Subject: Two field robots a year for our plant trials

Hello,

We are a plant research group. We measure how crops grow in small outdoor plots, and today students carry the instruments by hand. We want a self-driving field robot that holds our sensors over the plots. We need two a year, for ourselves and partner stations, and will run and repair them ourselves.

It works from lanes 1.8 m wide, on slopes up to 5°, in dust and rain. It only needs to serve one side, since it drives each lane both ways. Rear wheels must keep to the front wheels' tracks. The sensor window must reach any point 1.3 to 3.4 m from the lane's middle, 0.5 to 2.8 m above ground, within ±50 mm. Payload is 12 kg, housing included, and sensors change every season. The first is our fluorescence head: 4.2 kg, 176 x 136 mm and 338 mm tall with its lens tube, four M5 threads at 140 x 100 mm, plus a 1.5 kg driver. It needs a weatherproof housing.

It should drive at 7 km/h and work eight hours away from mains. Ready for work it may weigh 3,000 kg, our trailer's limit. It parks in a bay 6.5 m long and 2.5 m wide, behind a door 3.5 m high. One person (1,000 N) must be able to step anywhere on its deck.

Between campaigns it handles small implements: category 1N hitch, 400 kg at the balls, and 8 kW at 540 rpm, front or rear, one at a time. Our spare wheels are 25x11-15 with five M16x1.5 bolts on a 140 mm circle and a 94 mm centre. Vehicle electrics are 12 V.

People walk around it. It must stop for anyone in its way, with emergency stops within reach on every side and on the radio.

We aim at €160,000 each, without the measuring head. The builder is an ordinary farm machinery maker: machining, plate and sheet work, welding, paint, and outside suppliers for castings, mouldings, gears, heat treatment and electronics.

Regards,
Trials team

The designer's answer:

## What the lane and the boom do to each other

The sensor must stand 3.4 m out from the middle of a vehicle that fits a 1.8 m lane. So tipping decides the layout.

I budget 2,240 kg. Adding up the pieces gives nearer 2,550 kg, still to be weighed, and I calculate with that. About 350 kg of it (carriage, boom, head) hangs some 1.8 m out.

- Moment on the mast: 350 × 9.81 × 1.8 = 6.2 kN m.
- Centre of gravity, boom out and fully raised: about 0.25 m out and 1.4 m up. That leaves 0.26 m to the tyres' centre line at 510 mm, so it tips at atan(0.26/1.4), about 11°.

Against a 5° slope this needs neither outriggers nor ballast. Outriggers would cost time at every plot, and ballast would use up the 3,000 kg.

## Choosing the layout

| Choice | Taken | Rejected, and why |
|---|---|---|
| Vehicle | Narrow four-wheel carrier, 1,020 mm track | Gantry over the plot: 2.1 m of window plus two 0.28 m tyres is 2.66 m, and the bay has 2.5 m |
| Energy | 45 kW diesel, hydrostatic | Battery: 10 kW × 8 h = 80 kWh, about €40,000 at €500/kWh, a quarter of the price aim |
| Height | Two-stage mast with chains | One stage: 1,145 base + 440 carriage + 2,300 travel = 3.9 m; the door is 3.5 m |
| | | Pivoting boom: at 3.4 m long, ±1.15 m of height pulls the sensor in by 0.2 m, and it needs levelling |
| Reach | Fixed boom with a travelling head | Telescope: shorter when parked, but more play and harder cabling; the fixed boom already fits the bay |
| Fine sideways aim | Short cross slide on the head | Slewing alone: square out, the boom is at the end of its 90° and could correct one way only |

Serving one side keeps the slew to 90°: boom out to the right for work, forward over the bonnet for travel. Hoses then need only a slack loop, not a rotary joint. Cables twist in the slewing ring's bore.

## Axes: what they need and what they have

| Axis | Needed | Available |
|---|---|---|
| Each wheel | 25 kN × (0.087 slope + 0.15 soil) × 0.315 m / 4 = 470 N m | 750 N m rated, 315 cm³ motor |
| Steering, each wheel | 0.7 × 6.3 kN × 0.205 m = 0.9 kN m standing; the lever is √(180² + 280²/8) mm, from kingpin offset and tyre width. With the boom forward, about three quarters of the weight is on the front axle: 0.7 × 9.4 kN × 0.205 m = 1.35 kN m | 20.1 kN shared over levers of 85 mm (inner wheel) and 146 mm (outer wheel) at full lock = 1.1 kN m each; with the boom forward that falls short, so full lock is for rolling wheels only, which the controller must enforce |
| Slew | 350 kg × 9.81 × 1.8 m × sin 5° = 0.5 kN m | 2 kN m, 85:1 worm |
| Lift | (2 × 350 + 113 kg inner mast) × 9.81 = 8 kN | Two 32 mm plungers at 160 bar: 25.7 kN |
| Reach | 62 kg head: 53 N slope, 62 N to reach speed in 0.5 s, plus drag | 370 N, 400 W servo and belt |
| Cross slide | About 31 kg: 27 N slope, plus acceleration | 300 N, 100 W servo, rack and pinion |
| Hitch | 3.9 kN at the balls | 11 kN at its weakest angle, two 40/20 rams at 160 bar |
| Power take-off | 8 kW at 540 rpm = 141 N m | 190 N m |

## Mast and boom

The mast uses forklift practice: rolled channels 113 x 50 x 12, sealed 88.7 mm rollers and leaf chains. These are catalogue parts, and the price aim settles them against ball screws. Rollers sit 340 to 350 mm apart, so each carries about 6.2 / 0.34 / 2 = 9 kN. The outer channels see 6.2 kN m / (2 × 66,900 mm³) = 46 MPa. Acetal pads leave 0.6 mm at each side, because rolled channels and welded frames vary.

The boom is two S355 tubes side by side, 100 x 80 x 4 at the root and 120 x 80 x 3 outside, with the belt between them. Its own weight (about 150 kg) and the head make 4.7 kN m at the flange, or 67 MPa. The head's 608 N bends the tip down about 13 mm (FL³/3EI, tubes alone). Wire stays with turnbuckles help to trim that. Eight M16 bolts and two dowels fix the boom to the carriage.

The head runs on two 20 mm rails. Their seats are milled after welding, since a weldment this long isn't straight enough for ball runners. The sensor plate has 8 mm T-slots every 25 mm, so next season's sensor needs no new holes. The fluorescence head, 176 x 136 mm, fits between the housing's posts (240 x 175 mm), and the base has holes for its four M5 threads at 140 x 100 mm.

## Wheels that follow each other

Both axles steer, equally and opposite, so in a steady turn the rear wheels run in the front tracks. Each knuckle turns on two 25 mm kingpins in greased bronze bushes. The steering pins are in double shear: 20.1 kN / (2 × 201 mm²) = 50 MPa.

At full lock the inner wheel turns 33° and the outer 28.5°. Pure rolling would ask for 22.8°, so tyres scrub in the tightest turns. I chose that for a simple linkage with one cylinder per axle, but it stays open: tyre wear and torn soil are to be tested at full lock, and if they are too much, the steering arms' angle must change.

## Making two a year

| Pieces | Material | Process | What it asks of the shape |
|---|---|---|---|
| Frame, yoke, carriage | S355 and S235 plate | Laser cut, some folded, welded | Flat outlines, room for the torch |
| Deck frame, boom | S355 box tube | Sawn, welded | Straight runs |
| Rail seats | S235 flat bar | Welded, then milled and tapped | Machining allowance |
| Hubs; kingpins | C45; 42CrMo4 | Turned | Round, with bolt holes |
| Hood, fenders | ASA | Vacuum-formed, routed | 3° and 4° draft, open undersides |
| Hood hatch | Aluminium 5052, 2 mm | Laser cut, rolled | One curvature |
| Cabinets; head box, rain hoods | DC01; aluminium 5052 | Folded, ends welded in | Straight bends |
| Head plate; sensor plate | 6061 plate; 6063 profile | Cut and drilled | Holes from one side |

Injection tools for panels over a metre long would swallow the price aim at this volume. Vacuum forming needs only simple moulds. The hatch over the engine is aluminium because it takes the heat that would soften ASA.

Bought parts include the engine, pumps, wheel motors, slew drive, cylinders, servos, rails, cable chains and electronics. The alternator gives 12 V; converters make 24 V for controls and 48 V for the servos.

## Building it and getting at it

The frame is welded first, then takes the axles, the power pack from above, the tanks from the sides and the hitch from behind. Panels, deck frame, slew drive and yoke follow. The outer mast stands in the yoke, and the inner mast drops in with the carriage. Boom, cable chains, head and instrument come next; deck sheets, hood and wheels go on last.

For daily checks, four screws free the hatch, and the air filter's element lifts out there. Side covers fold down to the fillers, valves and filters. The battery comes out from above, with the hose guide unscrewed and the right deck sheet drawn off sideways.

## Check against the brief

The model below still lacks the person sensors, the reachable stop at the boom's tip and the lighter skins and end plates of the instrument's housing that this table calls for. All three hold up its release.

| Target | Verdict |
|---|---|
| 1.8 m lane | Met: 1.37 m driving straight, about 1.5 m at full lock |
| Bay 6.5 x 2.5 m, door 3.5 m | Met: 5.56 m long with the boom forward, 3.09 m high |
| 3,000 kg | Met on estimate: 2,550 kg plus about 100 kg of fuel and oil; to be weighed |
| Reach 1.3 to 3.4 m | Met: 1.10 to 3.85 m |
| Window 0.5 to 2.8 m high | Met: 0.28 to 3.16 m |
| ±50 mm | To be tested; satellite antenna on the head, correction in both directions |
| 12 kg payload | Missed by the first instrument: about 7.3 kg of housing, 0.4 kg of rain hoods and 6.4 kg of contents make 14.1 kg. The corner posts, which the skins are screwed to, are 12 mm square and weigh 0.9 kg; at 20 mm they would weigh 2.6 kg. Still, 14.1 − 12 = 2.1 kg must go. Skins of 2 mm instead of 3 save a third of their 4.5 kg, 1.5 kg, so the end plates must lose 0.6 kg too; whether they can, and the skins' stiffness at the hanger, are to be worked out |
| Dust and rain, weatherproof housing | To be tested: the instrument's two fans and its vent would stand open to the rain, so each has a folded hood that is open only below. A fan's hood leaves its air 124 × 50 = 6,200 mm², against 8,300 mm² in the fan itself. The vent passes the air of both fans, and beside the hanger its hood leaves only 124 × 45 − 60 × 16 = 4,620 mm², so the cooling must be measured with the hoods on |
| 5° slope | Tips at about 11°; to be tested |
| 7 km/h | Met: 67.5 rpm on 630 mm tyres = 8 km/h |
| Eight hours | Met on estimate: 10 kW of work through hydraulics at 70 % is 14 kW, which burns 33 l; the tank holds 61 l |
| 1,000 N on the deck | To be tested: about 145 MPa and 5 mm in the largest field. The sheets are S250GD, since DX51D has no guaranteed yield: 250 / 145 = 1.7 against yield |
| Hitch, power take-off | Lifting force and torque met by calculation, the links under load to be tested; the working pump feeds one take-off at full speed |
| Rear wheels in the front tracks | Met in a steady turn, with equal and opposite angles. Going into and out of one, the rear wheels leave the tracks if both axles steer at once; the controller must time the rear axle by the distance driven, which is to be worked out, then tested on soil |
| Spare wheels, 12 V | Met: the hubs take five M16x1.5 bolts on a 140 mm circle, with a 93.8 mm spigot for the 94 mm centre; alternator and battery are 12 V |
| Stops on every side | Met on all four sides of the carrier: two on the tail, one on each flank, one on the nose, and the radio, all wired into both channels of the stop circuit. Without those on the right flank and the nose, two sides would have none. The boom's tip has one too, but raised it is out of reach, and whoever stands there has only the radio. A stop that can be reached from the ground, such as a pull cord hung from the boom, must be added to the circuit |
| Stops for a person | Missed at the boom: facing forward, its tip leads the grille's sensors by 2.5 m, and they react at 2 m; swung out, nothing watches its path. The tail has no sensors either, so it backs by radio only, and the grille's are plain ultrasonic ones. Safety-rated sensors must watch ahead of nose and tip, under the boom and on both its sides, and behind the tail, and stop travel, slew, lift, reach and cross slide; their range is to be set from the measured stopping distance, and whether they tell people from crops is to be tested. Until they do, someone must walk along with the radio |
| €160,000 | Not costed; served by forklift parts, diesel drive, laser-cut plate and vacuum forming; bought parts and workshop hours must be priced before release |

design.py (build123d, millimetres) builds the pieces and their assembly, and ends with product, the parts list, where each made piece names the folder of its shop programs. Its other words: bodies: what moves as one, the first standing still; joins: how the copies of a body hold; joints: a tree, each at 0 in the pose drawn; stops: copies that meet at the end of a range; loops: pins that close a linkage; couples: gears, screws, belts and cables; followers: pushed along until they touch; rolls: how it runs on the floor; cables: drawn only; order: each copy with the way it comes from, and how far; show: about six seconds of the product at work; along: threaded on before the wire is fixed; yearly: how many are made in a year; spec: the ratings, loads, sizes and flows of such a product; drives: what moves each axis; tools: tool points with their payload. Part 1 of 8:

FILE: design.py
"""A diesel-hydrostatic field carrier with a slewing lift mast, a boom and a travelling sensor head."""

import contextlib
import functools
import math

from build123d import *


UP, DOWN, FRONT, REAR, LEFT, RIGHT = (0, 0, 1), (0, 0, -1), (1, 0, 0), (-1, 0, 0), (0, 1, 0), (0, -1, 0)
SIDES = (-1, 1)
CLEAR = {3: 3.4, 4: 4.5, 5: 5.5, 6: 6.6, 8: 9, 10: 11, 12: 13.5, 16: 17.5}
PITCH = {3: 0.5, 4: 0.7, 5: 0.8, 6: 1, 8: 1.25, 10: 1.5, 12: 1.75, 16: 2, 18: 1.5, 20: 1.5}


def both(size):
    return (-size, size)


def grid(xs, ys):
    return [(x, y) for x in xs for y in ys]


def around(radius, count, start=0):
    return [(radius * math.cos(a), radius * math.sin(a)) for a in (math.radians(start + 360 * k / count) for k in range(count))]


def shifted(points, dx, dy):
    return [(x + dx, y + dy) for x, y in points]


def tan(degrees):
    return math.tan(math.radians(degrees))


# Carrier: x toward the bonnet, from the middle of the wheelbase
HALF_WIDTH, DECK_Z, TAIL_X = 650, 980, -1262
AXLE_X, AXLE_Z, WHEEL_Y = 785, 315, 510
TYRE_WIDTH, TYRE_LUGS, RIM_R = 280, 16, 182
SKIRT_Y, SKIRT_T, SKIRT_X = 640, 3, 460
SKIRT_TOP_SCREWS, SKIRT_FOOT_SCREWS = grid(both(380), [610]), grid(both(220), [610])
SEAM_Z, PANEL_T, BODY_REAR_X = 796, 2, -862
HINGE_XS, HINGE_LOW, HINGE_HIGH = (-770, 45), grid(both(36), [-18]), grid(both(36), [13])
COVER_END, HINGE_OUT, COVER_SWING = 495, 6, 150
LOCK, RADIO, RADIO_SCREWS = (470, 847), (540, 880), grid(both(27), [0])
FLANK_STOP = (518, 824)  # on the right, under the radio receiver and clear of the side cover

# Frame
FRAME_Y, FRAME_T, FRAME_REAR_X, FRAME_NOSE_X = 190, 12, -980, 1488
FRAME_IN = FRAME_Y - FRAME_T
FLOOR_Z, FLOOR_T, PLATE_T = 190, 10, 8
FLOOR_TOP = FLOOR_Z + FLOOR_T
WING_Z, WING_TOP, SHELF_TOP = 692, 700, 400
POD_X, POD_Y, POD_Z = 280, 630, 250
BEARER_WEBS, BEARER_FLANGE, BEARER_Y = (BODY_REAR_X, -320, 320), 80, 642
CHEEK_Y, CHEEK_T, HOSE_HOLE, HOSE_HOLE_D = 423, 6, (620, 400), 70
CABLE_HOLE_D, BEARER_HOLES, WING_HOLE = 100, grid((-450, -260, 0, 260, 450), [813]), (420, 260)
TANK_WINDOW = (both(210), (280, 610))

# Axles and steering
KINGPIN_Y, KINGPIN_D, AXLE_T, ARM_R = 330, 25, 20, 40
FORK_GAP, KNUCKLE_HALF, KNUCKLE_FACE = 125, 120, 62  # from the wheel's axis, and from the kingpin
KINGPIN_SCREWS, KINGPIN_PLAY, BUSH_D = grid(both(23), [0]), 0.07, 32
KINGPIN_LENGTH, GREASE_Z, GREASE_WAY, BUSH_SEAL = 44, -34, 3, (48, 6)
STEER_ARM, STEER_TOE, TRACK_ROD, STEER_RANGE, STEER_STROKE = 150, 15, 100, (-28.5, 33), 150  # outer and inner wheel at full lock
STEER_FEET, STEER_ROD, STEER_PIN, STEER_PIN_SCREW, FORK_T, FORK_ROOM = grid(both(42), both(70)), 30, 16, 17, 12, 20.5
WHEEL_MOTOR_SCREWS, HUB_Z, HUB_LENGTH, HUB_KEYWAY, HUB_TAPER = around(90, 4, 45), 133, 55, (12, 25.3), (45, 10)  # 45 across, 1 in 10
WHEEL_BOLTS, HUB_SPIGOT, DISC_T, FINE_PITCH = around(70, 5, 90), 94, 8, 1.5  # wheel standard 5/94/140, M16 x 1.5 with cone seats

# Engine bay and tanks
CRANK = (860, 0, 410)
ENGINE_FEET, MOUNT_HEIGHT, MOUNT_R, ENGINE_ROOM = grid((45, 410), both(130)), 40, 25, 20  # room between the power pack and what the frame carries
PUMP_SCREWS, PUMP_LENGTH, GEAR_PUMP_SCREWS = grid(both(73), [0]), 235, grid(both(53), [0])  # SAE B and SAE A two-bolt flanges
COOLER_X, COOLER_FEET, FAN_AXIS, COWL_R = 1535, grid(both(20), both(315)), 180, 186
DIVIDER_X, DIVIDER, DIVIDER_FEET, LANE_Y = 400, (140, 210, 115), grid(both(50), both(80)), 92
CANISTER, CANISTER_FEET, CANISTER_STUB, TAILPIPE_D = (1365, 315), around(100, 3, 0), (-80, -53, 270), 45
TANK_X, TANK_Y, TANK_H, TANK_T, TANK_MID = 250, 195, 335, 3, 415
TANK_FOOT_T, TANK_DRAIN, UNION_LENGTH = 10, (0, 100), 40
UNIONS = {42: (36, 55), 28: (24, 41), 18: (15, 27), 8: (6, 17)}  # ISO 8434-1 light series: bore, and across the nut
OIL_PORTS = {42: [(50, 55)], 28: [(150, 55)], 18: [(-160, 55), (-70, 270)], 8: grid((-150, -115, -25, 10), [185])}  # both suctions, return and pump's drain, motors' drains
FUEL_PORTS = {8: [(90, 32), (-90, 270)]}
TANK_Z = POD_Z + PLATE_T + TANK_FOOT_T
TANK_FEET, FILLER_SCREWS, FILLER_NECK, FILLER_LEAN, FILLER_SLOT = grid(both(160), both(140)), around(36, 3, 270), 280, 42, (200, 100)
BATTERY, BATTERY_SIZE, STRAP_SCREWS = (-570, -440), (278, 175, 190), grid([0], both(115))
ISOLATOR, ISOLATOR_FEET = (-370, -520), grid([0], both(62))
VALVES, VALVE_FEET = (-570, 420), grid(both(130), both(50))
FILTERS, FILTER_FEET = [(-150, 510), (150, 510)], grid([0], both(62))
CONTROLLER, CONTROLLER_FEET = (140, -320), grid(both(70), both(85))
INCLINOMETER, INCLINOMETER_FEET = (-160, -280), grid(both(38), [0])
RECEIVER_AT, RECEIVER_SCREWS = (-140, -500), grid([0], both(70))
RELAY, RELAY_FEET, REAR_STOPS, PANEL_HOLE = (150, -520), grid(both(62), [0]), grid((-255, 560), [870]), 22.5
RESET_BUTTON, KEY_SWITCH = (290, 870), (380, 870)
PTO_REAR_Z, PTO_FRONT_Z, PTO_SCREWS, PTO_BOSS = 380, 258, grid(both(69), [0]), 64
SHIELD_HALF, SHIELD_ROOF, SHIELD_LOW, SHIELD_LENGTH, SHIELD_T, SHIELD_EAR = 90, 92, 60, 120, 3, 40  # takes a drive shaft's guard cone of up to 170
SHIELD_SCREWS = grid(both(60), [SHIELD_ROOF + 26])
COUPLERS_Z, COUPLERS_Y, COUPLER_SCREWS, COUPLER_PORTS = 815, -430, grid(both(115), [0]), (-66, -22, 22, 66)
HITCH_X, HITCH_Y, HITCH_T, HITCH_LOW, HITCH_HIGH, HITCH_RAM_Z, TOP_LINK = -1045, 130, 15, 270, 600, 820, 320
LOWER_LINK, HOOK_Y, HITCH_RAM_R, HITCH_RAISED, HITCH_SWING = 400, 217.5, 160, 64, 74  # ISO 730 category 1N: 400 between the balls
HITCH_TUBE, HITCH_TUBE_AT, HOOK_STUB_R, HITCH_STROKE = (50, 5), (30, -65), 280, (-4, 196)
TOP_BALL, TOP_PLAY = 44, 1  # ISO 730 category 1: the width of the top link's balls
TEE_Z, TEE, TEE_SCREWS, TEE_GALLERY = 742, (56, 94, 30), grid([0], both(36)), 11

# Bonnet
FENDER_X, FENDER_TAPER, FENDER_DEPTH, FENDER_WALL, FENDER_EDGE = 470, 5, 110, 3.1, 16
FENDER_TIP_Z, FENDER_FOOT_Z, ARCH_PANEL_T = 690, 270, 3
ARCH = [(890, 688, 1500), (1148, 666, 45), (1290, 435)]
WINDOW = [(1290, 435), (1412, 448, 22), (1568, 748, 14), (1245, 796, 2000), (672, 826, 25), (565, FENDER_TIP_Z)]
FENDER_BRACKETS, FENDER_BRACKET_SCREWS = [(800, WING_TOP), (1080, WING_TOP), (1385, SHELF_TOP)], grid(both(22), [-48])
HOOD_Z, HOOD_BASE, HOOD_EDGE, HOOD_WALL, HOOD_DRAFT = 705, 660, 28, 3.35, 3
HOOD_REAR, HOOD_OPEN_X, HOOD_SIDE, HOOD_BRACKET_XS, HOOD_SCREW_Z = 668, 690, 493, (90, 520), 740
HOOD_BRACKET_SCREWS, HOOD_CROWN = grid(both(18), [-32]), ((1800, 762), (1250, 868), (600, 890))
HATCH_XS, HATCH_Y, HATCH_T, HATCH_LAP, HATCH_SIDE_LAP, HATCH_CORNER = (958, 1632), 454, 2, 28, 15, 20  # its sides taper as the hood's do
HATCH_SCREWS = grid((HATCH_XS[0] + HATCH_LAP / 2, HATCH_XS[1] - HATCH_LAP / 2), both(345))
HOOD_VENTS = [(x, y) for k, x in enumerate(range(1020, 1600, 110)) for y in (range(-300, 301, 150) if k % 2 == 0 else range(-225, 226, 150))]
VENT_SLOT, VENT_SLOT_XS = (96, 8), (-27, -13.5, 0, 13.5, 27)  # ISO 13857: no finger passes an 8 mm slot
GRILLE_FOOT, GRILLE_LEAN, GRILLE_LENGTH, GRILLE_T = (1552, 275), 19, 452, 2
GRILLE_SCREWS, GRILLE_PORTS = [(190, -55), (400, -55)], grid(range(-340, 341, 170), [385])
OBSTACLE_SENSORS, LAMPS = GRILLE_PORTS[::2], GRILLE_PORTS[1::2]
NOSE_STOP = (85, 415)  # above the leads that run from port to port
GRILLE_COLUMNS, GRILLE_ROWS = range(-320, 321, 160), range(70, 341, 18)

# Deck and boom rest
DECK_X, DECK_TUBE, DECK_SHEET_T = 870, (80, 50, 4), 3
SLEEVE, SLEEVE_HOLE = (20, 3), 20.25  # keeps the bolts from crushing the tubes
DECK_LOW = DECK_Z - DECK_SHEET_T - DECK_TUBE[1]
DECK_MID = DECK_LOW + DECK_TUBE[1] / 2
DECK_END_X, DECK_RAIL_Y = DECK_X - DECK_TUBE[0] / 2, HALF_WIDTH - DECK_TUBE[0] / 2
DECK_CROSS_X, DECK_BOLT_Y, SLEW_BOLT_Y, DECK_SCREW_XS, DECK_SCREW_Y = 280, 360, 280, (-770, -570, 0, 570, 770), 60
JOIST, JOIST_AT, SPINE_SCREW = (8, 40), 350, (420, 20)  # bars and tubes under the deck sheets' inner edges
REST_FOOT, REST_HEAD, REST_TUBE, REST_BOX, REST_HALF = (880, 280, 985), (1305, 100, 1187), (100, 60, 4), 120, 190
REST_WALL, REST_PAD_Y, LATCH_Y, LATCH_SCREWS, REST_ANTENNA_SCREWS = 6, 158, 157, grid(both(24), both(28)), grid(both(20), [5])
LATCH_PIVOT, LATCH_CRANK, LATCH_HOOK, LATCH_OPEN, LATCH_SHUT, HOOK_LEAN = (22, 16), 60, 126, 34, -3, 26
LEVER_HALF, HOOK_HALF, HOOK_SWING, KEEPER_T = 9, 13.5, (-14, 70), 10
TAIL_Y, TAIL_Z, TAIL_LUG_T, TAIL_SCREWS, PROFILE = 615, 972, 12, (25, 85), 40
GUIDE, GUIDE_SIZE, GUIDE_SCREWS = (-670, -498), (385, 190, 135), grid(both(100), both(112))
GUIDE_ON_RAIL, GUIDE_NUTS = shifted(GUIDE_SCREWS[::2], *GUIDE), shifted(GUIDE_SCREWS[1::2], *GUIDE)
WHIP, LAPTOP = (-770, 100), (315, -515)

# Slew drive and yoke
SLEW_PLATE, SLEW_PLATE_T, YOKE_Z, YOKE_FLOOR_T, SLEW_RATIO = 320, 20, 1110, 20, 85
SLEW_Z = DECK_Z - DECK_SHEET_T + SLEW_PLATE_T
SLEW_BASE_BOLTS = [p for p in around(255, 16, 11.25) if p[0] > -160]
SLEW_RING_BOLTS, WORM = around(195, 12), (-265, 55)
YOKE_X, YOKE_FRONT, YOKE_BACK, YOKE_T, YOKE_SILL, YOKE_KNEE, YOKE_TOP, YOKE_LEAN = 450, -120, 150, 10, 1215, 1245, 1765, 10
YOKE_FLOOR = YOKE_Z + YOKE_FLOOR_T
YOKE_GAP, YOKE_GAP_TOP, TIE_BLOCK_T, TIE_BLOCK_ZS, SHIM_T = 310, 400, 25, (1650, 1715), 1
LIFT_VALVE_SCREWS, RAM_PORT_Z, RAM_HOSE_HOLE = grid(both(50), [1175]), 1185, 30
CABLE_WAY, CABLE_WAY_WIDTH = 75, 46  # degrees from +x, between two of the ring's bolts

# Mast: the channels' front faces lie at y = 0
CHANNEL, OUTER_X, INNER_X, CARRIAGE_X = (113, 50, 12), 336, 282, 228
MAST_MID = CHANNEL[0] / 2
FOOT_T, OUTER_TOP, INNER_Z, INNER_TOP = 15, 3035, 1680, 3585
OUTER_Z = YOKE_FLOOR + FOOT_T
FOOT_SCREWS, RAM = grid([424], (50, 105)), (372, 60)
HEAD_PLATE_Z, HEAD_PLATE_T, EYE = 2995, 25, (450, 60)
MAST_TIE_ZS, MAST_TIE_BACK, MAST_TIE_T, MAST_TIE_H = (2055, 2610), 260, 10, 100
INNER_ROLLERS, CARRIAGE_ROLLERS, STUB_HOLE = (60, 400), (2270, 2620), 24.2
SHEAVE, SHEAVE_R, LEAF_CHAIN_X, ANCHOR_Z = (178, 3440), 45, 250, 2080
LEAF_PITCH, LEAF_PITCHES, ADJUSTER_LENGTH = 12.7, 191, 130  # an odd number, so that both ends are inner links
SHEAVE_GROOVE, LEAF_PLATE, ENCODER_SCREWS, WIRE_Y = 24, 12, both(45), 220  # ISO 4347 LH0844: plates 12 high, 22.8 over the pins at most
LIFT_RANGE, CROSSHEAD_T, STOP_BOLT = (-540, 900), 20, (252, 3572)
CABINET, CABINET_X, CABINET_Z, BOX_T, LID_PLAY = (450, 600, 190), 255, 2335, 2, 2
CABINET_SCREWS = grid(both(40), (MAST_TIE_ZS[0] - CABINET_Z, MAST_TIE_ZS[1] - CABINET_Z))
BAYS, BAY_SCREWS, CABINET_GLANDS = grid((-140, 0, 140), (125, -115)) + [(64, 125)], grid([0], both(92)), grid(range(-175, 176, 50), [110]) + grid((100, 150), [55])
ROOF_PORT = (120, 90)
MODULES = {  # width, height, depth and cooling slots
    "servo drive": (50, 160, 120, 3), "servo supply": (110, 165, 90, 8), "control supply": (90, 150, 110, 6), "contactor": (45, 85, 95),
    "fuse block": (85, 140, 40), "computer": (120, 165, 70, 9), "network switch": (50, 135, 100), "modem": (75, 100, 35),
    "safety relay": (23, 100, 115), "logger": (90, 150, 55), "flash driver": (120, 165, 60, 8), "servo buffer": (115, 165, 120, 5),
    "control fuses": (54, 150, 60), "servo fuses": (54, 110, 70),
}
BOARD, BOARD_SCREWS, BOARD_LIFT = (90, 130, 1.6), grid(both(40), both(60)), 8

# Cable chains: links of the fixed run, hinges of the bend, links of the moving run
MAST_CHAIN, BOOM_CHAIN = (16, 7, 9), (20, 8, 4)
CHAIN_WIDTH, CHAIN_THICK, CHAIN_PITCH, CHAIN_END, CHAIN_SWING = 184, 64, 75, 60, (-3, 34)
CHAIN_END_SCREWS, CHAIN_FOOT_SCREWS, HANGER_SCREWS = both(55), grid([48], both(40)), grid([440], (175, 225))
MAST_CHAIN_X, MAST_CHAIN_Y, HANGER_TOP = 567, 204, HEAD_PLATE_Z + HEAD_PLATE_T
CHAIN_SEAT_Y = MAST_CHAIN_Y - CHAIN_PITCH / tan(90 / MAST_CHAIN[1])
CHAIN_SEAT_Z = HANGER_TOP - (MAST_CHAIN[0] - MAST_CHAIN[2]) * CHAIN_PITCH

# Lift carriage
CARRIAGE_T, CARRIAGE_Z, CARRIAGE_TOP, CARRIAGE_FLOOR, CARRIAGE_WEB_T = 20, 2225, 2665, 2320, 15
APRON_NOTCH = (168, 22)
CARRIAGE_IN, FLANGE_Y, FLANGE_TOP = CARRIAGE_X - CARRIAGE_T, -540, 2530
ROOT_BOLTS, ROOT_DOWELS = grid(both(200), (2348, 2400, 2452, 2504)), grid(both(40), [2485])
LUG_SCREWS, CHAIN_ARM_Y, CHAIN_ARM_WALL = grid([170], (35, 75)), -200, 4
JUNCTION, JUNCTION_AT, JUNCTION_SCREWS = (240, 215, 105), (-500, 2512), grid((30, 90), [-60])
TERMINAL_Y, TERMINAL_SCREWS = -25, grid([0], both(28))
PLUNGER, PLUNGER_SCREWS = (-255, -470), grid([-150], (-490, -450))

# Boom: it points to -y
BOOM_Z, BOOM_TOP, BOOM_X, BOOM_T = 2365, 2445, 120, 8
ROOT_Y, SPLICE_Y, TIP_Y = FLANGE_Y - CARRIAGE_T, -1920, -4137
ROOT_TUBE, OUTER_TUBE = (100, 80, 4), (120, 80, 3)
TROUGH_Z, TROUGH, TROUGH_YS, TROUGH_SCREW_X = BOOM_TOP + BOOM_T, (194, 88, 1.5), (-4125, -775), 40
CHAIN_TIE_Y = -2487
TIE_YS, RIB_YS, LUG_Y, STAY_Y = (-4000, -3790, -3130, CHAIN_TIE_Y, -1500, -1145), (-3790, -3130, -2545), -2820, -3130
SWITCH_SCREWS, DUCT_SCREW_YS = grid([135], both(20)), (-680, -1240, -1800)
POST_X, POST_Y, STAY_HIGH, STAY_LOW = 154, -790, (-735, 2675), (STAY_Y, 2488)
RAIL_YS, RAIL_SCREW_YS, TIP_STRIP = (-4035, -855), range(-4005, -855, 60), (16, 6, 90)
RAIL_SIZE, SEAT_BAR, SEAT_T, SEAT_SHOULDER, SEAT_JOINT_Y, KEEPER_Y = (20, 17.5), (30, 10), 6, 3, -2415, -1417
RAIL_Z = BOOM_Z - SEAT_T
DRIVE_Y, IDLER_Y, PULLEY_Z, PULLEY_R, PULLEY_TEETH, BELT_PITCH, BELT_T = -680, -4085, 2378, 30.9, 20, 10, 2.5
DRIVE_SCREWS, TIP_SCREWS = grid(both(37), both(37)), grid(both(BOOM_X), (-4110, -4060))
PULLEY_BEARING, HOUSING_D, HOUSING_SPIGOT, HOUSING_T, GEAR_SHAFT = (25, 47, 12), 76, 15, 12, (14, 35)
GEAR_Z = TROUGH_Z + HOUSING_T
BUFFER, BUFFER_Z, BUFFER_LUG_T, ROOT_NOSE_Y = (40, 30), 2351, 10, -893
TIP_PLATE_Y, JACK, JACK_LUG_T = -4040, (48, -4028), 10
STOP_X, STOP_BRACKET_T, STOP_BRACKET_SCREWS, STOP_SCREWS = -18, 4, grid(both(18), [-21]), grid(both(22), [55])
REACH_RANGE, SWITCH_Z, SWITCH_TRAVEL, CAM_X, CAM_YS = (-150, 2600), 26, 6, 192, (-95, 40)

# Head
HEAD_Z, HEAD_T, HEAD_YS, HEAD_X = 2317, 12, (-3890, -3490), 290
HEAD_TOP = HEAD_Z + HEAD_T
RUNNERS, RUNNER_SCREWS = grid(both(BOOM_X), (-3815, -3550)), grid(both(16), both(18))
CLAMP_X, CLAMP_Y, CLAMP_SCREWS = PULLEY_R + BELT_T, -3685, both(30)
STRIKER, STRIKER_SCREWS = (50, 25, 40), grid(both(15), [0])
BUFFER_SEATS = (TIP_PLATE_Y + BUFFER_LUG_T, ROOT_NOSE_Y - BUFFER_LUG_T)
STRIKER_YS = [y - side * (BUFFER[1] + STRIKER[1] / 2) - end for side, y, end in zip(SIDES, BUFFER_SEATS, REACH_RANGE)]
HOOP_X, HOOP_Y, HOOP_TOP, HOOP_D, HOOP_WALL, HOOP_R = 250, -3770, 2920, 42, 2.5, 105
HOOP_FOOT_SCREWS, SHELF_SCREWS, SHELF_T = grid([0], both(38)), grid(both(105), both(40)), 4
SADDLE_Z, CHAIN_BRACKET_SCREWS = HOOP_TOP + HOOP_D / 2, grid(both(55), [28])
BOOM_CHAIN_Y, BOOM_CHAIN_Z = CHAIN_TIE_Y - CHAIN_FOOT_SCREWS[0][0], TROUGH_Z + TROUGH[2] + 2 + CHAIN_THICK / 2
CHAIN_END_Y, CHAIN_END_Z = BOOM_CHAIN_Y - (BOOM_CHAIN[0] - BOOM_CHAIN[2]) * CHAIN_PITCH + CHAIN_END, BOOM_CHAIN_Z + CHAIN_PITCH / tan(90 / BOOM_CHAIN[1])
HEAD_BOX, HEAD_BOX_AT, HEAD_GLANDS, LID_H = (355, 335, 168), (-48, -3718), (10, 75, 135), 24
WEATHER, WEATHER_SCREWS, HEAD_ANTENNA = (0, -3784), around(28, 3), (-110, -3650)
LOGGER, LOGGER_FEET = (-60, -3630), grid(both(92), [0])
MAST_STRAP_Y, STRAP_T, STRAP_FOOT, STRAP_TOP, STRAP_BOLT_ZS, RECEIVER_Z = -3860, 6, 2465, 3005, (2480, 2520), 2645
STRAP_X = -HOOP_X - HOOP_D / 2 - BOOM_T - STRAP_T
PROXIMITY = (243, -3865)

# Cross slide, sensor plate and instrument
SLIDE_AT, SLIDE_BOX, SLIDE_Z, SLIDE_T, COLUMN_D = (-30, -3680), (170, 340, 63), 2248, 4, 20
COLUMNS, CROSS_RAIL_YS, CROSS_RUNNER_XS, CROSS_RUNNER_SCREWS = grid(both(62), (-90, 80)), (-3800, -3550), both(45), grid(both(13), both(13))
RACK_Y, RACK, RACK_MODULE, PINION_TEETH, RACK_SCREW_XS = -3750, (15, 20, 480), 1.5, 48, (-200, -70, 70, 200)
CROSS_MOTOR_Y, CROSS_MOTOR_SCREWS, MOTOR_BRACKET_SCREWS = -3725, around(17, 4, 45), both(35)
PLATE_AT, PLATE, SLOT_PITCH, PLATE_Z = (-80, -3650), (700, 375, 20), 25, 2200
PLATE_TOP = PLATE_Z + PLATE[2]
CROSS_RAIL_LENGTH, CROSS_RAIL_SCREW_XS, CROSS_RUNNER_LENGTH, CROSS_RANGE = 640, range(-300, 301, 60), 61, (-150, 250)
CROSS_STOP, CROSS_STOP_Y, CROSS_STOP_SCREWS, CROSS_BUFFER_H, CROSS_LIMIT_X, CROSS_LIMIT_GAP = (80, 10, 70), -3675, grid([60], both(SLOT_PITCH)), 54, 50, 2
RACK_X, PINION_R = PLATE_AT[0], RACK_MODULE * PINION_TEETH / 2
PINION_Z = PLATE_TOP + RACK[1] - RACK_MODULE + PINION_R
HANGER_AT, HANGER_BAR, HANGER_Z, GUSSET_SCREW, GUSSET_BOLT = (30, -3700), (16, 60), 1640, 30, 45
HANGER_BOLTS = grid(both(16), (1665, 1790, 1875))
INSTRUMENT, INSTRUMENT_Z, SKIN_T, POST, END_T = (270, 205, 630), 1405, 3, 12, 6
INSTRUMENT_X = HANGER_AT[0] - HANGER_BAR[0] / 2 - INSTRUMENT[0] / 2
POSTS = grid(both(INSTRUMENT[0] / 2 - SKIN_T - POST / 2), both(INSTRUMENT[1] / 2 - SKIN_T - POST / 2))
FACE_SCREW_ZS, FLANK_SCREW_ZS, FACE_EDGE_SCREWS, FLANK_EDGE_SCREWS, ROOF_T = (45, 215, 385, 575), (57, 227, 397, 587), (-100, 0, 100), both(45), 2
FAN_Z, FAN_SCREWS, OPTIC_SCREWS, VENT_Z = 490, grid(both(52.5), both(52.5)), grid(both(70), both(50)), 545
RAIN_HOOD, FAN_HOOD, VENT_HOOD = (124, 80, 1), (150, 92), (135, 45)  # inside width, reach of the feet and sheet; then height and inside depth
FAN_HOOD_SCREWS, VENT_HOOD_SCREWS = grid(both(71), both(60)), grid(both(71), both(52.5))
SONAR, SONAR_SCREWS = (300, -3825), grid((225, 255), [-3825])

GREY, YELLOW, SILVER, WHITE = "#575a60 paint", "#f3d00c paint", "#c2c6c8 paint", "#e7e8e2 paint"
BLACK, DARK, OLIVE, STEEL, ZINC, ALUMINIUM = "#1c1c1e plastic", "#2b2c2f paint", "#454f43 paint", "steel", "zinc steel", "aluminium"
S235, S355, DC01, GALVANISED, S250GD = "mild steel S235", "structural steel S355", "steel DC01", "galvanised steel DX51D", "galvanised steel S250GD"
AL5052, AL6061, AL6063, STAINLESS = "aluminium 5052-H32", "aluminium 6061-T6", "aluminium 6063-T6", "stainless steel 304"


# ---------------------------------------------------------------- Features that the pieces share

CUT, KEEP = Mode.SUBTRACT, Mode.INTERSECT
STANDING = (Align.CENTER, Align.CENTER, Align.MIN)
pieces = {}


def piece(make, **facts):
    """Enters make_<piece> in the list of pieces, and builds it only once."""
    make = functools.cache(make)
    make.piece = make.__name__.removeprefix("make_").replace("_", " ").capitalize()
    pieces[make.piece] = facts
    return make


def made(material, finish, **more):
    return lambda make: piece(make, folder=make.__name__.removeprefix("make_"), material=material, finish=finish, **more)


def bought(name, grams, finish, material="steel", **more):
    return lambda make: piece(make, bought=name, grams=grams, finish=finish, material=material, **more)


def stocked(norm):
    return lambda make: piece(make, bought=norm)


def tapped(d, points, way, depth, male=False, pitch=None):
    """The threads of a bought unit."""
    return [{"male": male, "d": d, "pitch": pitch or PITCH[d], "from": list(p), "to": list(Vector(p) + Vector(way) * depth)} for p in points]


def at(x=0, y=0, z=0, up=UP, along=None):
    """A place whose z points along up."""
    return Location(Plane((x, y, z), x_dir=along or (FRONT if abs(Vector(up).X) < 0.9 else LEFT), z_dir=up))


def on_z(points, z):
    return [(x, y, z) for x, y in points]


def on_y(points, y):
    return [(x, y, z) for x, z in points]


def on_x(points, x):
    return [(x, y, z) for y, z in points]


def outline(*corners, mode=Mode.ADD):
    """A polygon in the open sketch; a third number rounds that corner."""
    points, runs = [Vector(c[0], c[1]) for c in corners], []
    for k, (corner, here) in enumerate(zip(corners, points)):
        back, on = (points[k - 1] - here).normalized(), (points[(k + 1) % len(points)] - here).normalized()
        radius, half = corner[2] if len(corner) > 2 else 0, math.radians(back.get_angle(on)) / 2
        reach, crown = radius / math.tan(half), radius / math.sin(half) - radius
        runs.append([here + back * reach, here + (back + on).normalized() * crown, here + on * reach] if radius else [here])
    edges = []
    for run, following in zip(runs, runs[1:] + runs[:1]):
        edges += [Edge.make_three_point_arc(*run)] if len(run) > 1 else []
        edges += [Edge.make_line(run[-1], following[0])] if (run[-1] - following[0]).length > 1e-6 else []
    add(Face(Wire(edges)), mode=mode)


def symmetric(*corners, mode=Mode.ADD):
    """An outline from its half at +x."""
    outline(*corners, *[(-c[0], *c[1:]) for c in reversed(corners) if c[0]], mode=mode)


def span(xs, ys, r=0, mode=Mode.ADD):
    outline((xs[0], ys[0], r), (xs[1], ys[0], r), (xs[1], ys[1], r), (xs[0], ys[1], r), mode=mode)


def holes(d, points):
    with Locations(*points):
        Circle(d / 2, mode=CUT)


def slots(length, width, points, angle=0):
    with Locations(*points):
        SlotOverall(length, width, rotation=angle, mode=CUT)


def folded(path, t, r=None):
    """The section of a folded sheet that lies to the left of path; r is the inside radius."""
    r, points, near, far = r or t, [Vector(*p) for p in path], [], []
    normals = [Vector(0, 0, 1).cross((b - a).normalized()) for a, b in zip(points, points[1:])]
    for here, before, after in zip(points, normals[:1] + normals, normals + normals[-1:]):
        turn, across = before.cross(after).Z, here + (before + after) * (t / (1 + before.dot(after)))
        radii = (0, 0) if abs(turn) < 1e-9 else (r + t, r) if turn > 0 else (r, r + t)
        near.append((here.X, here.Y, radii[0]))
        far.append((across.X, across.Y, radii[1]))
    outline(*near, *reversed(far))


def hollow_section(w, h, wall):
    RectangleRounded(w, h, 2 * wall)
    RectangleRounded(w - 2 * wall, h - 2 * wall, wall, mode=CUT)


def block(xs, ys, zs, r=0, mode=Mode.ADD):
    """A block between limits; r rounds its upright edges."""
    with BuildSketch(Plane.XY.offset(zs[0])) as plan:
        span(xs, ys, r)
    extrude(plan.sketch, zs[1] - zs[0], mode=mode)


def rods(d, points, way, length, mode=Mode.ADD):
    with Locations(*[at(*p, up=way) for p in points]):
        Cylinder(d / 2, length, align=STANDING, mode=mode)


def bores(d, points, way, depth):
    rods(d, points, way, depth, CUT)


def blind(d, points, way, depth):
    """Tapped blind holes: the thread, then the tap drill's run and its point."""
    core, run = (d - PITCH[d]) / 2, depth + 3 * PITCH[d]
    with BuildSketch(Plane.XZ) as half:
        outline((0, 0), (d / 2, 0), (d / 2, depth), (core, depth), (core, run), (0, run + core * tan(31)))
    hole = revolve(half.sketch, Axis.Z, mode=Mode.PRIVATE)
    with Locations(*[at(*p, up=way) for p in points]):
        add(hole, mode=CUT)


def turned(*profile, mode=Mode.ADD):
    """Revolves (radius, z) corners about z."""
    with BuildSketch(Plane.XZ) as half:
        outline(*profile)
    revolve(half.sketch, Axis.Z, mode=mode)


def hexagon(flats, zs, mode=Mode.ADD):
    with BuildSketch(Plane.XY.offset(zs[0])) as plan:
        RegularPolygon(flats / 2, 6, major_radius=False)
    extrude(plan.sketch, zs[1] - zs[0], mode=mode)


def angle(foot, leg, t, width, lean=0):
    """A folded angle: its upright's outer face is at y = 0 and its foot runs toward -y."""
    with BuildSketch(Plane.YZ) as section:
        folded([(-foot, 0), (0, 0), (-leg * tan(lean), leg)], t, 1.5 * t if t > 2 else t)
    extrude(section.sketch, width / 2, both=True)


def tray(w, h, depth, t):
    """A sheet with four sides folded up; they meet corner to corner, over a relief."""
    for plane, across, along in ((Plane.YZ, h, w), (Plane.XZ, w, h)):
        with BuildSketch(plane) as section:
            folded([(-across / 2, depth), (-across / 2, 0), (across / 2, 0), (across / 2, depth)], t)
        with BuildSketch(plane) as walls:
            for side in SIDES:
                span((side * (across / 2 - t), side * across / 2), (3 * t, depth))
        extrude(section.sketch, along / 2 - 3 * t, both=True)
        extrude(walls.sketch, along / 2 - t - 0.2, both=True)


def lid_screws(size):
    """Where the four screws of a box's lid sit, on the walls at -y and +y."""
    return grid(both(size[0] / 2 - 40), [size[2] - 10])


def enclosure(size):
    """Back and two walls, folded from one sheet; the two end walls are welded in all round."""
    w, h, depth = size
    with BuildSketch(Plane.YZ) as section:
        folded([(-h / 2, depth), (-h / 2, 0), (h / 2, 0), (h / 2, depth)], BOX_T)
    extrude(section.sketch, w / 2, both=True)
    bores(CLINCH[4][0], on_y(lid_screws(size), -h), LEFT, 2 * h)


def enclosure_end(size, gland_holes=()):
    y, depth = size[1] / 2 - BOX_T, size[2]
    with BuildSketch() as wall:
        symmetric((y, BOX_T, BOX_T), (y, depth))
        if gland_holes:
            holes(20.5, gland_holes)
    extrude(wall.sketch, BOX_T / 2, both=True)


def enclosure_lid(size):
    """It laps over the box's walls; the foam tape shuts the reliefs at its corners."""
    grow = 2 * (BOX_T + LID_PLAY)
    tray(size[0] + grow, size[1] + grow, LID_H, BOX_T)
    bores(CLEAR[4], [(x, -size[1], size[2] + 2 * BOX_T - z) for x, z in lid_screws(size)], LEFT, 2 * size[1])


def lid_seal(size):
    """Foam tape laid into the lid's corner, drawn at its free thickness: the box's rim squeezes it from 3 to 2."""
    w, h = size[0] + 2 * LID_PLAY, size[1] + 2 * LID_PLAY
    with BuildPart(mode=Mode.PRIVATE) as pad:
        block(both(w / 2), both(h / 2), (BOX_T, BOX_T + 3))
        fillet(pad.edges().group_by(Axis.Z)[0], BOX_T)
    add(pad.part)
    block(both(w / 2 - 10), both(h / 2 - 10), (0, LID_H), mode=CUT)


def t_slot(place):
    """An 8 mm T-slot; place is its mouth, with y into the metal."""
    with Locations(place):
        symmetric((4, -1), (4, 4), (7.5, 4), (7.5, 7.5), (4, 12), mode=CUT)


def profile_40():
    Rectangle(PROFILE, PROFILE)
    Rectangle(7, 7, mode=CUT)
    for turn in range(0, 360, 90):
        t_slot(Rot(0, 0, turn) * Pos(0, -PROFILE / 2))


# ---------------------------------------------------------------- Standard parts

HEX_FLATS = {6: 10, 8: 13, 10: 16, 12: 18, 16: 24, 20: 30}
HEX_HEAD, NUT_HEIGHT = {8: 5.3, 10: 6.4, 12: 7.5, 16: 10}, {6: 5.2, 8: 6.8, 10: 8.4, 12: 10.8, 20: 10}
RIVET_NUT, BOLT_WASHER_T = (9, 14), 2.5  # M6: hole and length; under an M12 head
CAP_HEAD, BUTTON_HEAD = {3: 5.5, 4: 7, 5: 8.5, 6: 10, 8: 13, 10: 16, 12: 18}, {3: 5.7, 4: 7.6, 5: 9.5, 6: 10.5, 8: 14}
CLINCH = {4: (5.4, 7.9, 2), 5: (6.4, 8.7, 2), 6: (8.7, 11, 4)}  # hole, body, height
CIRCLIPS = {15: (14.3, 20, 1), 17: (16.2, 23, 1), 22: (21, 28, 1.2), 35: (33, 42, 1.5)}  # DIN 471: groove, outside, thickness


def shank(d, length):
    tip = min(0.12 * d, 0.6)
    turned((0, 0), (d / 2, 0), (d / 2, tip - length), (d / 2 - tip, -length), (0, -length))


def standard(name, norm, make):
    make = functools.cache(make)
    make.piece, pieces[name] = name, {"bought": norm}
    return make


@functools.cache
def hex_bolt(d, length):
    def make():
        with BuildPart() as bolt:
            hexagon(HEX_FLATS[d], (0, HEX_HEAD[d]))
            shank(d, length)
        return bolt.part
    return standard(f"Hex bolt M{d}x{length}", f"ISO4017 M{d}x{length}", make)


@functools.cache
def cap_screw(d, length):
    def make():
        with BuildPart() as screw:
            turned((0, 0), (CAP_HEAD[d] / 2, 0), (CAP_HEAD[d] / 2, 0.9 * d), (CAP_HEAD[d] / 2 - 0.09 * d, d), (0, d))
            hexagon(0.8 * d, (0.45 * d, d), CUT)
            shank(d, length)
        return screw.part
    return standard(f"Cap screw M{d}x{length}", f"ISO4762 M{d}x{length}", make)


@functools.cache
def button_screw(d, length):
    def make():
        r = BUTTON_HEAD[d] / 2
        with BuildPart() as screw:
            turned((0, 0), (r, 0), (r, 0.08 * d), (0.8 * r, 0.38 * d, 0.4 * d), (0.4 * r, 0.55 * d), (0, 0.55 * d))
            hexagon(0.6 * d, (0.22 * d, d), CUT)
            shank(d, length)
        return screw.part
    return standard(f"Button screw M{d}x{length}", f"ISO7380 M{d}x{length}", make)


@functools.cache
def set_screw(d, length):
    def make():
        with BuildPart() as screw:
            shank(d, length)
            hexagon(d / 2, (-0.6 * d, 0), CUT)
        return screw.part
    return standard(f"Set screw M{d}x{length}", f"ISO4026 M{d}x{length}", make)


@functools.cache
def nut(d):
    def make():
        with BuildPart() as part:
            hexagon(HEX_FLATS[d], (0, NUT_HEIGHT[d]))
            bores(d, [(0, 0, 0)], UP, NUT_HEIGHT[d])
        return part.part
    return standard(f"Nut M{d}", "ISO4035 M20x1.5" if d == 20 else f"ISO4032 M{d}", make)


@functools.cache
def lock_nut(d):
    def make():
        with BuildPart() as part:
            hexagon(HEX_FLATS[d], (0, NUT_HEIGHT[d]))
            rods(HEX_FLATS[d] - 1, [(0, 0, 0)], UP, NUT_HEIGHT[d] + 0.3 * d)
            bores(d, [(0, 0, 0)], UP, 2 * d)
        return part.part
    return standard(f"Lock nut M{d}", f"ISO7040 M{d}", make)


@stocked("ISO7089 M12")
def make_bolt_washer():
    with BuildPart() as washer:
        turned((6.5, 0), (12, 0), (12, BOLT_WASHER_T), (6.5, BOLT_WASHER_T))
    return washer.part


@bought("blind rivet nut M6 with knurled shank and flush head", 4, ZINC, threads=tapped(6, [(0, 0, -RIVET_NUT[1])], UP, RIVET_NUT[1] - DECK_TUBE[2]))
def make_rivet_nut():  # its head and the bulge that setting leaves behind the wall are left out
    hole, length = RIVET_NUT
    with BuildPart() as part:
        turned((3.6, 0), (hole / 2, 0), (hole / 2, -length), (3, -length), (3, -DECK_TUBE[2]), (3.6, -DECK_TUBE[2]))
    return part.part


@functools.cache
def clinch_nut(d):
    neck, body, height = CLINCH[d]

    def make():
        with BuildPart() as part:
            turned((d / 2, -0.9), (neck / 2, -0.9), (neck / 2, 0), (body / 2, 0), (body / 2, height), (d / 2, height))
        return part.part
    return standard(f"Clinch nut M{d}", f"CLINCH M{d}", make)


@functools.cache
def circlip(shaft):
    groove, outside, t = CIRCLIPS[shaft]

    def make():
        with BuildPart() as clip:
            with BuildSketch():
                Circle(outside / 2)
                holes(groove, [(0, 0)])
                span((0, outside), both(groove / 12), mode=CUT)
            extrude(amount=t)
        return clip.part
    make = standard(f"Circlip {shaft}", f"circlip DIN 471 {shaft}x{t}", make)
    pieces[make.piece].update(material="spring steel", finish="blackened steel", flexible=True)
    return make


def grommet(d, wall):
    """A ribbed bush that lines a hole in a plate under z = 0."""
    turned((d / 2 - 2.5, 2.5, 1.5), (d / 2 + 5, 2.5, 1), (d / 2 + 5, 0), (d / 2, 0), (d / 2, -wall - 1), (d / 2 - 1, -wall - 2.5), (d / 2 - 2.5, -wall - 2.5))


@bought("push-in cable bush for a 70 mm hole", 22, BLACK, "PA6")
def make_hose_bush():
    with BuildPart() as bush:
        grommet(HOSE_HOLE_D, FRAME_T)
    return bush.part


@bought("push-in cable bush for a 100 mm hole", 28, BLACK, "PA6")
def make_cable_bush():
    with BuildPart() as bush:
        grommet(CABLE_HOLE_D, PLATE_T)
    return bush.part


@bought("push-in cable bush for a 30 mm hole", 6, BLACK, "PA6")
def make_yoke_bush():
    with BuildPart() as bush:
        grommet(RAM_HOSE_HOLE, YOKE_T)
    return bush.part


GLAND_THREAD = tapped(20, [(0, 0, 0)], DOWN, 13, male=True)
TWIN_WAYS = {4: (-4, -2), 6: (4, 2)}  # a lead's diameter, and its place in the insert


def gland(ways):
    hexagon(24, (0, 6))
    turned((0, -13), (10, -13), (10, 10), (12, 10), (12, 28, 5), (0, 28))
    for d, place in ways.items():
        bores(d, on_z([place], -13), UP, 41)


@bought("cable gland M20x1.5 for 6 to 13 mm, IP68", 12, "#dcdcd6 plastic", "PA6", threads=GLAND_THREAD)
def make_gland():
    with BuildPart() as part:
        gland({14: (0, 0)})
    return part.part


@bought("cable gland M20x1.5 with reducing insert for 3 to 7 mm, IP68", 13, "#dcdcd6 plastic", "PA6", threads=GLAND_THREAD)
def make_small_gland():
    with BuildPart() as part:
        gland({7: (0, 0)})
    return part.part


@bought("cable gland M20x1.5 with two-hole insert for 4 and 6 mm, IP68", 13, "#dcdcd6 plastic", "PA6", threads=GLAND_THREAD)
def make_twin_gland():
    with BuildPart() as part:
        gland({d + 0.3: place for d, place in TWIN_WAYS.items()})
    return part.part


@bought("pressure-equalising vent plug M20x1.5, IP68", 8, "#dcdcd6 plastic", "PA6", threads=GLAND_THREAD)
def make_vent_plug():
    with BuildPart() as plug:
        hexagon(24, (0, 7))
        rods(20, [(0, 0, 0)], DOWN, 13)
    return plug.part


# ---------------------------------------------------------------- Carrier frame, one weldment

RAM_X = AXLE_X - STEER_ARM
ARM_Z = AXLE_Z + FORK_GAP


def fender_place(side):
    """The fender's x runs along the bonnet, y up and z outward from its inner rim; the left one is mirrored in x."""
    turn = Pos(FENDER_X, side * HALF_WIDTH, 0) * Rot(0, 0, -side * FENDER_TAPER)
    return turn * at(-FENDER_X, -side * FENDER_DEPTH, 0, up=(0, side, 0), along=(-side, 0, 0))


def fender_bracket_place(side, x, z):
    return fender_place(side) * at(-side * x, z, FENDER_DEPTH - FENDER_WALL - ARCH_PANEL_T, up=LEFT, along=REAR)


def hood_bracket_place(side, along):
    inside = (HOOD_EDGE - HOOD_WALL) / math.cos(math.radians(HOOD_DRAFT)) - (WING_TOP - HOOD_BASE) * tan(HOOD_DRAFT)
    return Pos(HOOD_REAR, side * HOOD_SIDE, WING_TOP) * Rot(0, 0, 90 - 90 * side - side * FENDER_TAPER) * Pos(side * along, inside)


def in_plan(place, points):
    return [tuple((place * Pos(*p)).position)[:2] for p in points]


def on_grille(along, out):
    """(x, z) of a point so far up the grille's slope and so far before its face."""
    lean = math.radians(GRILLE_LEAN)
    return (GRILLE_FOOT[0] + along * math.sin(lean) + out * math.cos(lean), GRILLE_FOOT[1] + along * math.cos(lean) - out * math.sin(lean))


@made(S355, DARK)
def make_axle_beam():
    with BuildPart() as beam:
        with BuildSketch():
            symmetric((70, -KINGPIN_Y - ARM_R, 45), (94, -FRAME_Y - 20, 60), (94, FRAME_Y + 20, 60), (70, KINGPIN_Y + ARM_R, 45))
            for side in SIDES:
                holes(KINGPIN_D, [(0, side * KINGPIN_Y)])
                holes(8, shifted(KINGPIN_SCREWS, 0, side * KINGPIN_Y))
        extrude(amount=AXLE_T)
    return beam.part


@made(S355, DARK)
def make_frame_floor():
    with BuildPart() as floor:
        with BuildSketch():
            span((FRAME_REAR_X, FRAME_NOSE_X), both(FRAME_IN))
            holes(CLEAR[10], shifted(ENGINE_FEET, CRANK[0], 0))
            holes(CLEAR[10], [p for x in both(RAM_X) for p in shifted(STEER_FEET, x, 0)])
            holes(CLEAR[8], shifted(DIVIDER_FEET, DIVIDER_X, 0))
            holes(70, [(0, 0), (CRANK[0] + 310, 0)])
        extrude(amount=FLOOR_T)
    return floor.part


@made(S355, DARK)
def make_frame_side():
    with BuildPart() as side:
        with BuildSketch():
            outline((FRAME_REAR_X, FLOOR_Z), (FRAME_NOSE_X, FLOOR_Z), (FRAME_NOSE_X, SHELF_TOP), (1170, SHELF_TOP, 60), (920, WING_TOP, 30), (FRAME_REAR_X, WING_TOP))
            for x in both(RAM_X):
                span((x - 62, x + 62), (FLOOR_Z - 20, 285), 15, CUT)
            holes(HOSE_HOLE_D, grid(both(HOSE_HOLE[0]), HOSE_HOLE[1:]))
            span(*TANK_WINDOW, 50, CUT)
        extrude(amount=FRAME_T)
    return side.part


@made(S355, DARK)
def make_bulkhead():
    with BuildPart() as bulkhead:
        with BuildSketch():
            span(both(FRAME_IN), (FLOOR_TOP, WING_TOP))
            span(both(110), (300, 620), 50, CUT)
        extrude(amount=FRAME_T)
    return bulkhead.part


def take_off_seat(z):
    holes(96, [(0, z)])
    holes(10, shifted(PTO_SCREWS, 0, z))
    holes(8, shifted(SHIELD_SCREWS, 0, z))


@made(S355, DARK)
def make_rear_plate():
    with BuildPart() as plate:
        with BuildSketch():
            symmetric((FRAME_Y, FLOOR_Z), (FRAME_Y, WING_TOP), (165, HITCH_RAM_Z + 55, 10), (62, HITCH_RAM_Z + 55, 30), (52, HITCH_HIGH + TOP_LINK + 58, 12))
            slots(150, 44, grid(both(68), [TEE_Z]), 90)
            holes(6, shifted(TEE_SCREWS, 0, TEE_Z))
            take_off_seat(PTO_REAR_Z)
        extrude(amount=AXLE_T)
    return plate.part


@made(S355, DARK)
def make_nose_plate():
    with BuildPart() as plate:
        with BuildSketch():
            span(both(FRAME_Y), (FLOOR_Z, SHELF_TOP))
            take_off_seat(PTO_FRONT_Z)
        extrude(amount=FRAME_T)
    return plate.part


@made(S355, DARK)
def make_kingpin_arm():
    with BuildPart() as arm:
        with BuildSketch():
            symmetric((105, FRAME_Y - KINGPIN_Y), (45, ARM_R, 40))
            holes(KINGPIN_D, [(0, 0)])
            holes(8, KINGPIN_SCREWS)
        extrude(amount=AXLE_T)
    return arm.part


@made(S355, DARK)
def make_arm_gusset():  # reaches up to the wing, which takes its thrust
    height = WING_Z - ARM_Z - AXLE_T
    with BuildPart() as gusset:
        with BuildSketch():
            outline((0, 0), (90, 0), (90, 15), (25, height), (0, height))
        extrude(amount=FRAME_T / 2, both=True)
    return gusset.part


@made(S235, DARK)
def make_pod_wall():
    with BuildPart() as wall:
        with BuildSketch():
            outline((FRAME_Y, POD_Z + PLATE_T), (POD_Y, POD_Z + PLATE_T), (POD_Y, 670), (575, WING_Z), (FRAME_Y, WING_Z))
        extrude(amount=PLATE_T / 2, both=True)
    return wall.part


@made(S235, DARK)
def make_pod_floor():
    with BuildPart() as floor:
        with BuildSketch():
            span(both(POD_X + 10), (FRAME_Y, POD_Y))
            holes(6, SKIRT_FOOT_SCREWS)
            holes(CLEAR[8], shifted(TANK_FEET, 0, TANK_MID))
            holes(50, shifted([TANK_DRAIN], 0, TANK_MID))
        extrude(amount=PLATE_T)
    return floor.part

def wing(side, seats):
    """The platform over a pod and the wheels; seats are (thread, place, holes) of what stands on it."""
    flip = lambda points: [(p[0], side * p[1], *p[2:]) for p in points]
    with BuildSketch() as plan:
        outline(*flip([(BODY_REAR_X, FRAME_Y), (900, FRAME_Y), (900, 280, 20), (1250, 280, 20), (1250, 555, 20), (560, 610, 20), (545, 525, 15), (455, 525, 15), (455, HALF_WIDTH - PANEL_T), (BODY_REAR_X, HALF_WIDTH - PANEL_T)]))
        slots(*FILLER_SLOT, flip([(0, TANK_MID + (FILLER_SLOT[0] - FILLER_SLOT[1]) / 2)]), 90)
        holes(CABLE_HOLE_D, flip([WING_HOLE]))
        holes(6, flip(SKIRT_TOP_SCREWS) + [p for along in HOOD_BRACKET_XS for p in in_plan(hood_bracket_place(side, along), HOOD_BRACKET_SCREWS)])
        holes(CLEAR[6], [p for x, z in FENDER_BRACKETS[:2] for p in in_plan(fender_bracket_place(side, x, z), FENDER_BRACKET_SCREWS)])
        for d, place, feet in seats:
            holes(d, shifted(feet, *place))
    extrude(plan.sketch, PLATE_T)


@made(S235, DARK)
def make_right_wing():
    with BuildPart() as plate:
        wing(-1, [(8, BATTERY, STRAP_SCREWS), (6, ISOLATOR, ISOLATOR_FEET), (6, CONTROLLER, CONTROLLER_FEET), (6, INCLINOMETER, INCLINOMETER_FEET), (6, RELAY, RELAY_FEET), (CLEAR[6], RECEIVER_AT, RECEIVER_SCREWS)])
    return plate.part


@made(S235, DARK)
def make_left_wing():
    with BuildPart() as plate:
        wing(1, [(8, VALVES, VALVE_FEET), *[(8, place, FILTER_FEET) for place in FILTERS]])
    return plate.part


@made(S235, DARK)
def make_nose_shelf():
    with BuildPart() as shelf:
        with BuildSketch():
            outline((1240, FRAME_Y), (1578, FRAME_Y), (1578, 428, 10), (1440, 538, 15), (1330, 546, 15), (1240, 420, 20))
            holes(8, shifted(CANISTER_FEET, *CANISTER) + [p for p in shifted(COOLER_FEET, COOLER_X, 0) if p[1] > 0])
            holes(TAILPIPE_D + 15, [CANISTER])
            holes(CLEAR[6], in_plan(fender_bracket_place(1, *FENDER_BRACKETS[2]), FENDER_BRACKET_SCREWS))
        extrude(amount=PLATE_T / 2, both=True)
    return shelf.part


@made(S235, DARK)
def make_nose_cheek():
    with BuildPart() as cheek:
        with BuildSketch():
            outline((1490, SHELF_TOP), (1572, SHELF_TOP), (1668, 695, 8), (1590, 695, 8))
            holes(6, [on_grille(*p) for p in GRILLE_SCREWS])
        extrude(amount=CHEEK_T / 2, both=True)
    return cheek.part


def bearer(bolt, bolt_ys):
    """A channel across the wings: its web's outer face is at x = 0."""
    height = DECK_LOW - WING_TOP
    with BuildSketch(Plane.XZ) as section:
        folded([(BEARER_FLANGE, height), (0, height), (0, 0), (BEARER_FLANGE, 0)], PLATE_T, 10)
    extrude(section.sketch, BEARER_Y, both=True)
    bores(CLEAR[12], on_z(grid([bolt], bolt_ys), height), DOWN, PLATE_T)


@made(S235, DARK)
def make_mast_bearer():
    with BuildPart() as channel:
        bearer(BEARER_WEBS[2] - DECK_CROSS_X, both(DECK_BOLT_Y) + both(SLEW_BOLT_Y))
        bores(CABLE_HOLE_D, on_x(shifted(BEARER_HOLES, 0, -WING_TOP), 0), FRONT, PLATE_T)
    return channel.part


@made(S235, SILVER)
def make_rear_bearer():
    with BuildPart() as channel:
        bearer(-DECK_END_X - BODY_REAR_X, both(DECK_BOLT_Y))
        with BuildSketch(Plane.YZ):
            with Locations((COUPLERS_Y, COUPLERS_Z - WING_TOP)):
                RectangleRounded(180, 50, 10)
                with Locations(*COUPLER_SCREWS):
                    Circle(4)
        extrude(amount=PLATE_T, mode=CUT)
        bores(PANEL_HOLE, on_x(shifted([*REAR_STOPS, RESET_BUTTON, KEY_SWITCH], 0, -WING_TOP), 0), FRONT, PLATE_T)
    return channel.part


def slant_x(z):
    """The front edge of the side panels, which runs beside the fender's rear slope."""
    return 455 + (z - WING_TOP) * tan(37)


def side_panel(z0, z1, r):
    outline((BODY_REAR_X, z0, r), (slant_x(z0), z0, r), (slant_x(z1), z1, r), (BODY_REAR_X, z1, r))


def hinge_holes(row):
    return [p for x in HINGE_XS for p in shifted(row, x, SEAM_Z)]


@made(S235, DARK)
def make_body_side():
    with BuildPart() as side:
        with BuildSketch():
            side_panel(WING_TOP, DECK_LOW, 0)
            for xs in ((-835, -345), (-215, 215)):
                span(xs, (SEAM_Z, 905), 12, CUT)
            span((LOCK[0] - 44, LOCK[0] + 21), (LOCK[1] - 22, LOCK[1] + 22), 8, CUT)
            holes(5, hinge_holes(HINGE_LOW) + shifted(RADIO_SCREWS, *RADIO))
            holes(PANEL_HOLE, [RADIO, FLANK_STOP])  # on the left, the filler covers the second
        extrude(amount=CHEEK_T / 2, both=True)
    return side.part


@made(S355, DARK)
def make_hitch_lug():
    with BuildPart() as lug:
        with BuildSketch():
            outline((45, -45), (45, 45), (-32, 32, 28), (-32, -32, 28))
            holes(22.4, [(0, 0)])  # category 1 lower link pin
        extrude(amount=HITCH_T / 2, both=True)
    return lug.part


@made(S355, DARK)
def make_top_link_lug():
    with BuildPart() as lug:
        with BuildSketch():
            outline((45, -45), (45, 45), (-30, 30, 26), (-30, -30, 26))
            holes(19.3, [(0, 0)])  # category 1 top link pin
        extrude(amount=HITCH_T / 2, both=True)
    return lug.part


# ---------------------------------------------------------------- Hitch and power take-offs

def link_place(y):
    """A lower link, raised: its x runs from the pivot to the hook, and its z across the carrier."""
    raised = math.radians(HITCH_RAISED)
    return at(HITCH_X, y, HITCH_LOW, up=LEFT, along=(-math.cos(raised), 0, math.sin(raised)))


def hitch_ram_place(y):
    anchor = Vector(HITCH_X, y, HITCH_RAM_Z)
    return at(*anchor, up=LEFT, along=(link_place(y) * Pos(HITCH_RAM_R, 0)).position - anchor)


HITCH_RAM_LENGTH = math.dist((link_place(0) * Pos(HITCH_RAM_R, 0)).position, (HITCH_X, 0, HITCH_RAM_Z))


@made(S355, DARK)
def make_lower_link():
    x, y = HITCH_TUBE_AT
    with BuildPart() as link:
        with BuildSketch():
            outline((-30, 30, 29), (-30, -20, 30), (x - 28, y - 35, 30), (x + 30, y - 35, 30), (x + 75, -32, 40), (HOOK_STUB_R + 34, -32, 28), (HOOK_STUB_R + 34, 30, 28))
            holes(22.4, [(0, 0), (HITCH_RAM_R, 0)])
        extrude(amount=AXLE_T / 2, both=True)
    return link.part


def hitch_tube(length):
    d, wall = HITCH_TUBE
    rods(d, [(0, 0, -length / 2)], UP, length)
    bores(d - 2 * wall, [(0, 0, -length / 2)], UP, length)
    bores(4.2, [(0, 0, 0)], RIGHT, d)  # vent


@made(S355, DARK)
def make_hitch_tube():  # ties the two links together under the take-off's shaft
    with BuildPart() as tube:
        hitch_tube(2 * HITCH_Y - AXLE_T)
    return tube.part


@made(S355, DARK)
def make_hook_stub():
    with BuildPart() as stub:
        hitch_tube(HOOK_Y - HITCH_Y - AXLE_T)
    return stub.part


@bought("weld-on lower link hook, category 1, for a 44 mm ball", 1600, DARK)
def make_hitch_hook():  # its spring catch lies inside
    heel = HOOK_STUB_R - LOWER_LINK - 34
    with BuildPart() as hook:
        with BuildSketch():
            outline((heel, -32, 25), (-55, -32, 40), (-30, -48, 30), (46, -48, 44), (46, 42, 8), (30, 42, 5), (22.3, 20), (22.3, -22.3, 22.2), (-22.3, -22.3, 22.2), (-22.3, 55, 6), (-60, 55, 15), (-80, 32, 20), (heel, 32, 25))
        extrude(amount=AXLE_T / 2, both=True)
    return hook.part


@bought("top link, category 1, 320 to 480 long, with 44 mm balls", 2600, ZINC)
def make_top_link():  # pinned upright while no implement hangs on it
    eyes = [(0, 0), (TOP_LINK, 0)]
    with BuildPart() as link:
        rods(58, on_z(eyes, -13), UP, 26)
        rods(30, on_z(eyes, -TOP_BALL / 2), UP, TOP_BALL)
        rods(22, [(0, 0, 0)], FRONT, TOP_LINK)
        rods(34, [(60, 0, 0)], FRONT, TOP_LINK - 120)
        bores(19.3, on_z(eyes, -TOP_BALL / 2), UP, TOP_BALL)
    return link.part


HITCH_GRIP, TOP_GRIP = AXLE_T + 2 * HITCH_T + 1, TOP_BALL + 2 * HITCH_T + TOP_PLAY
HITCH_RAM, HITCH_PORT = "double-acting hitch cylinder 40/20 x 200, 160 bar, with eye, fork and a load-holding valve that the lowering line opens", (85, 36, 14)
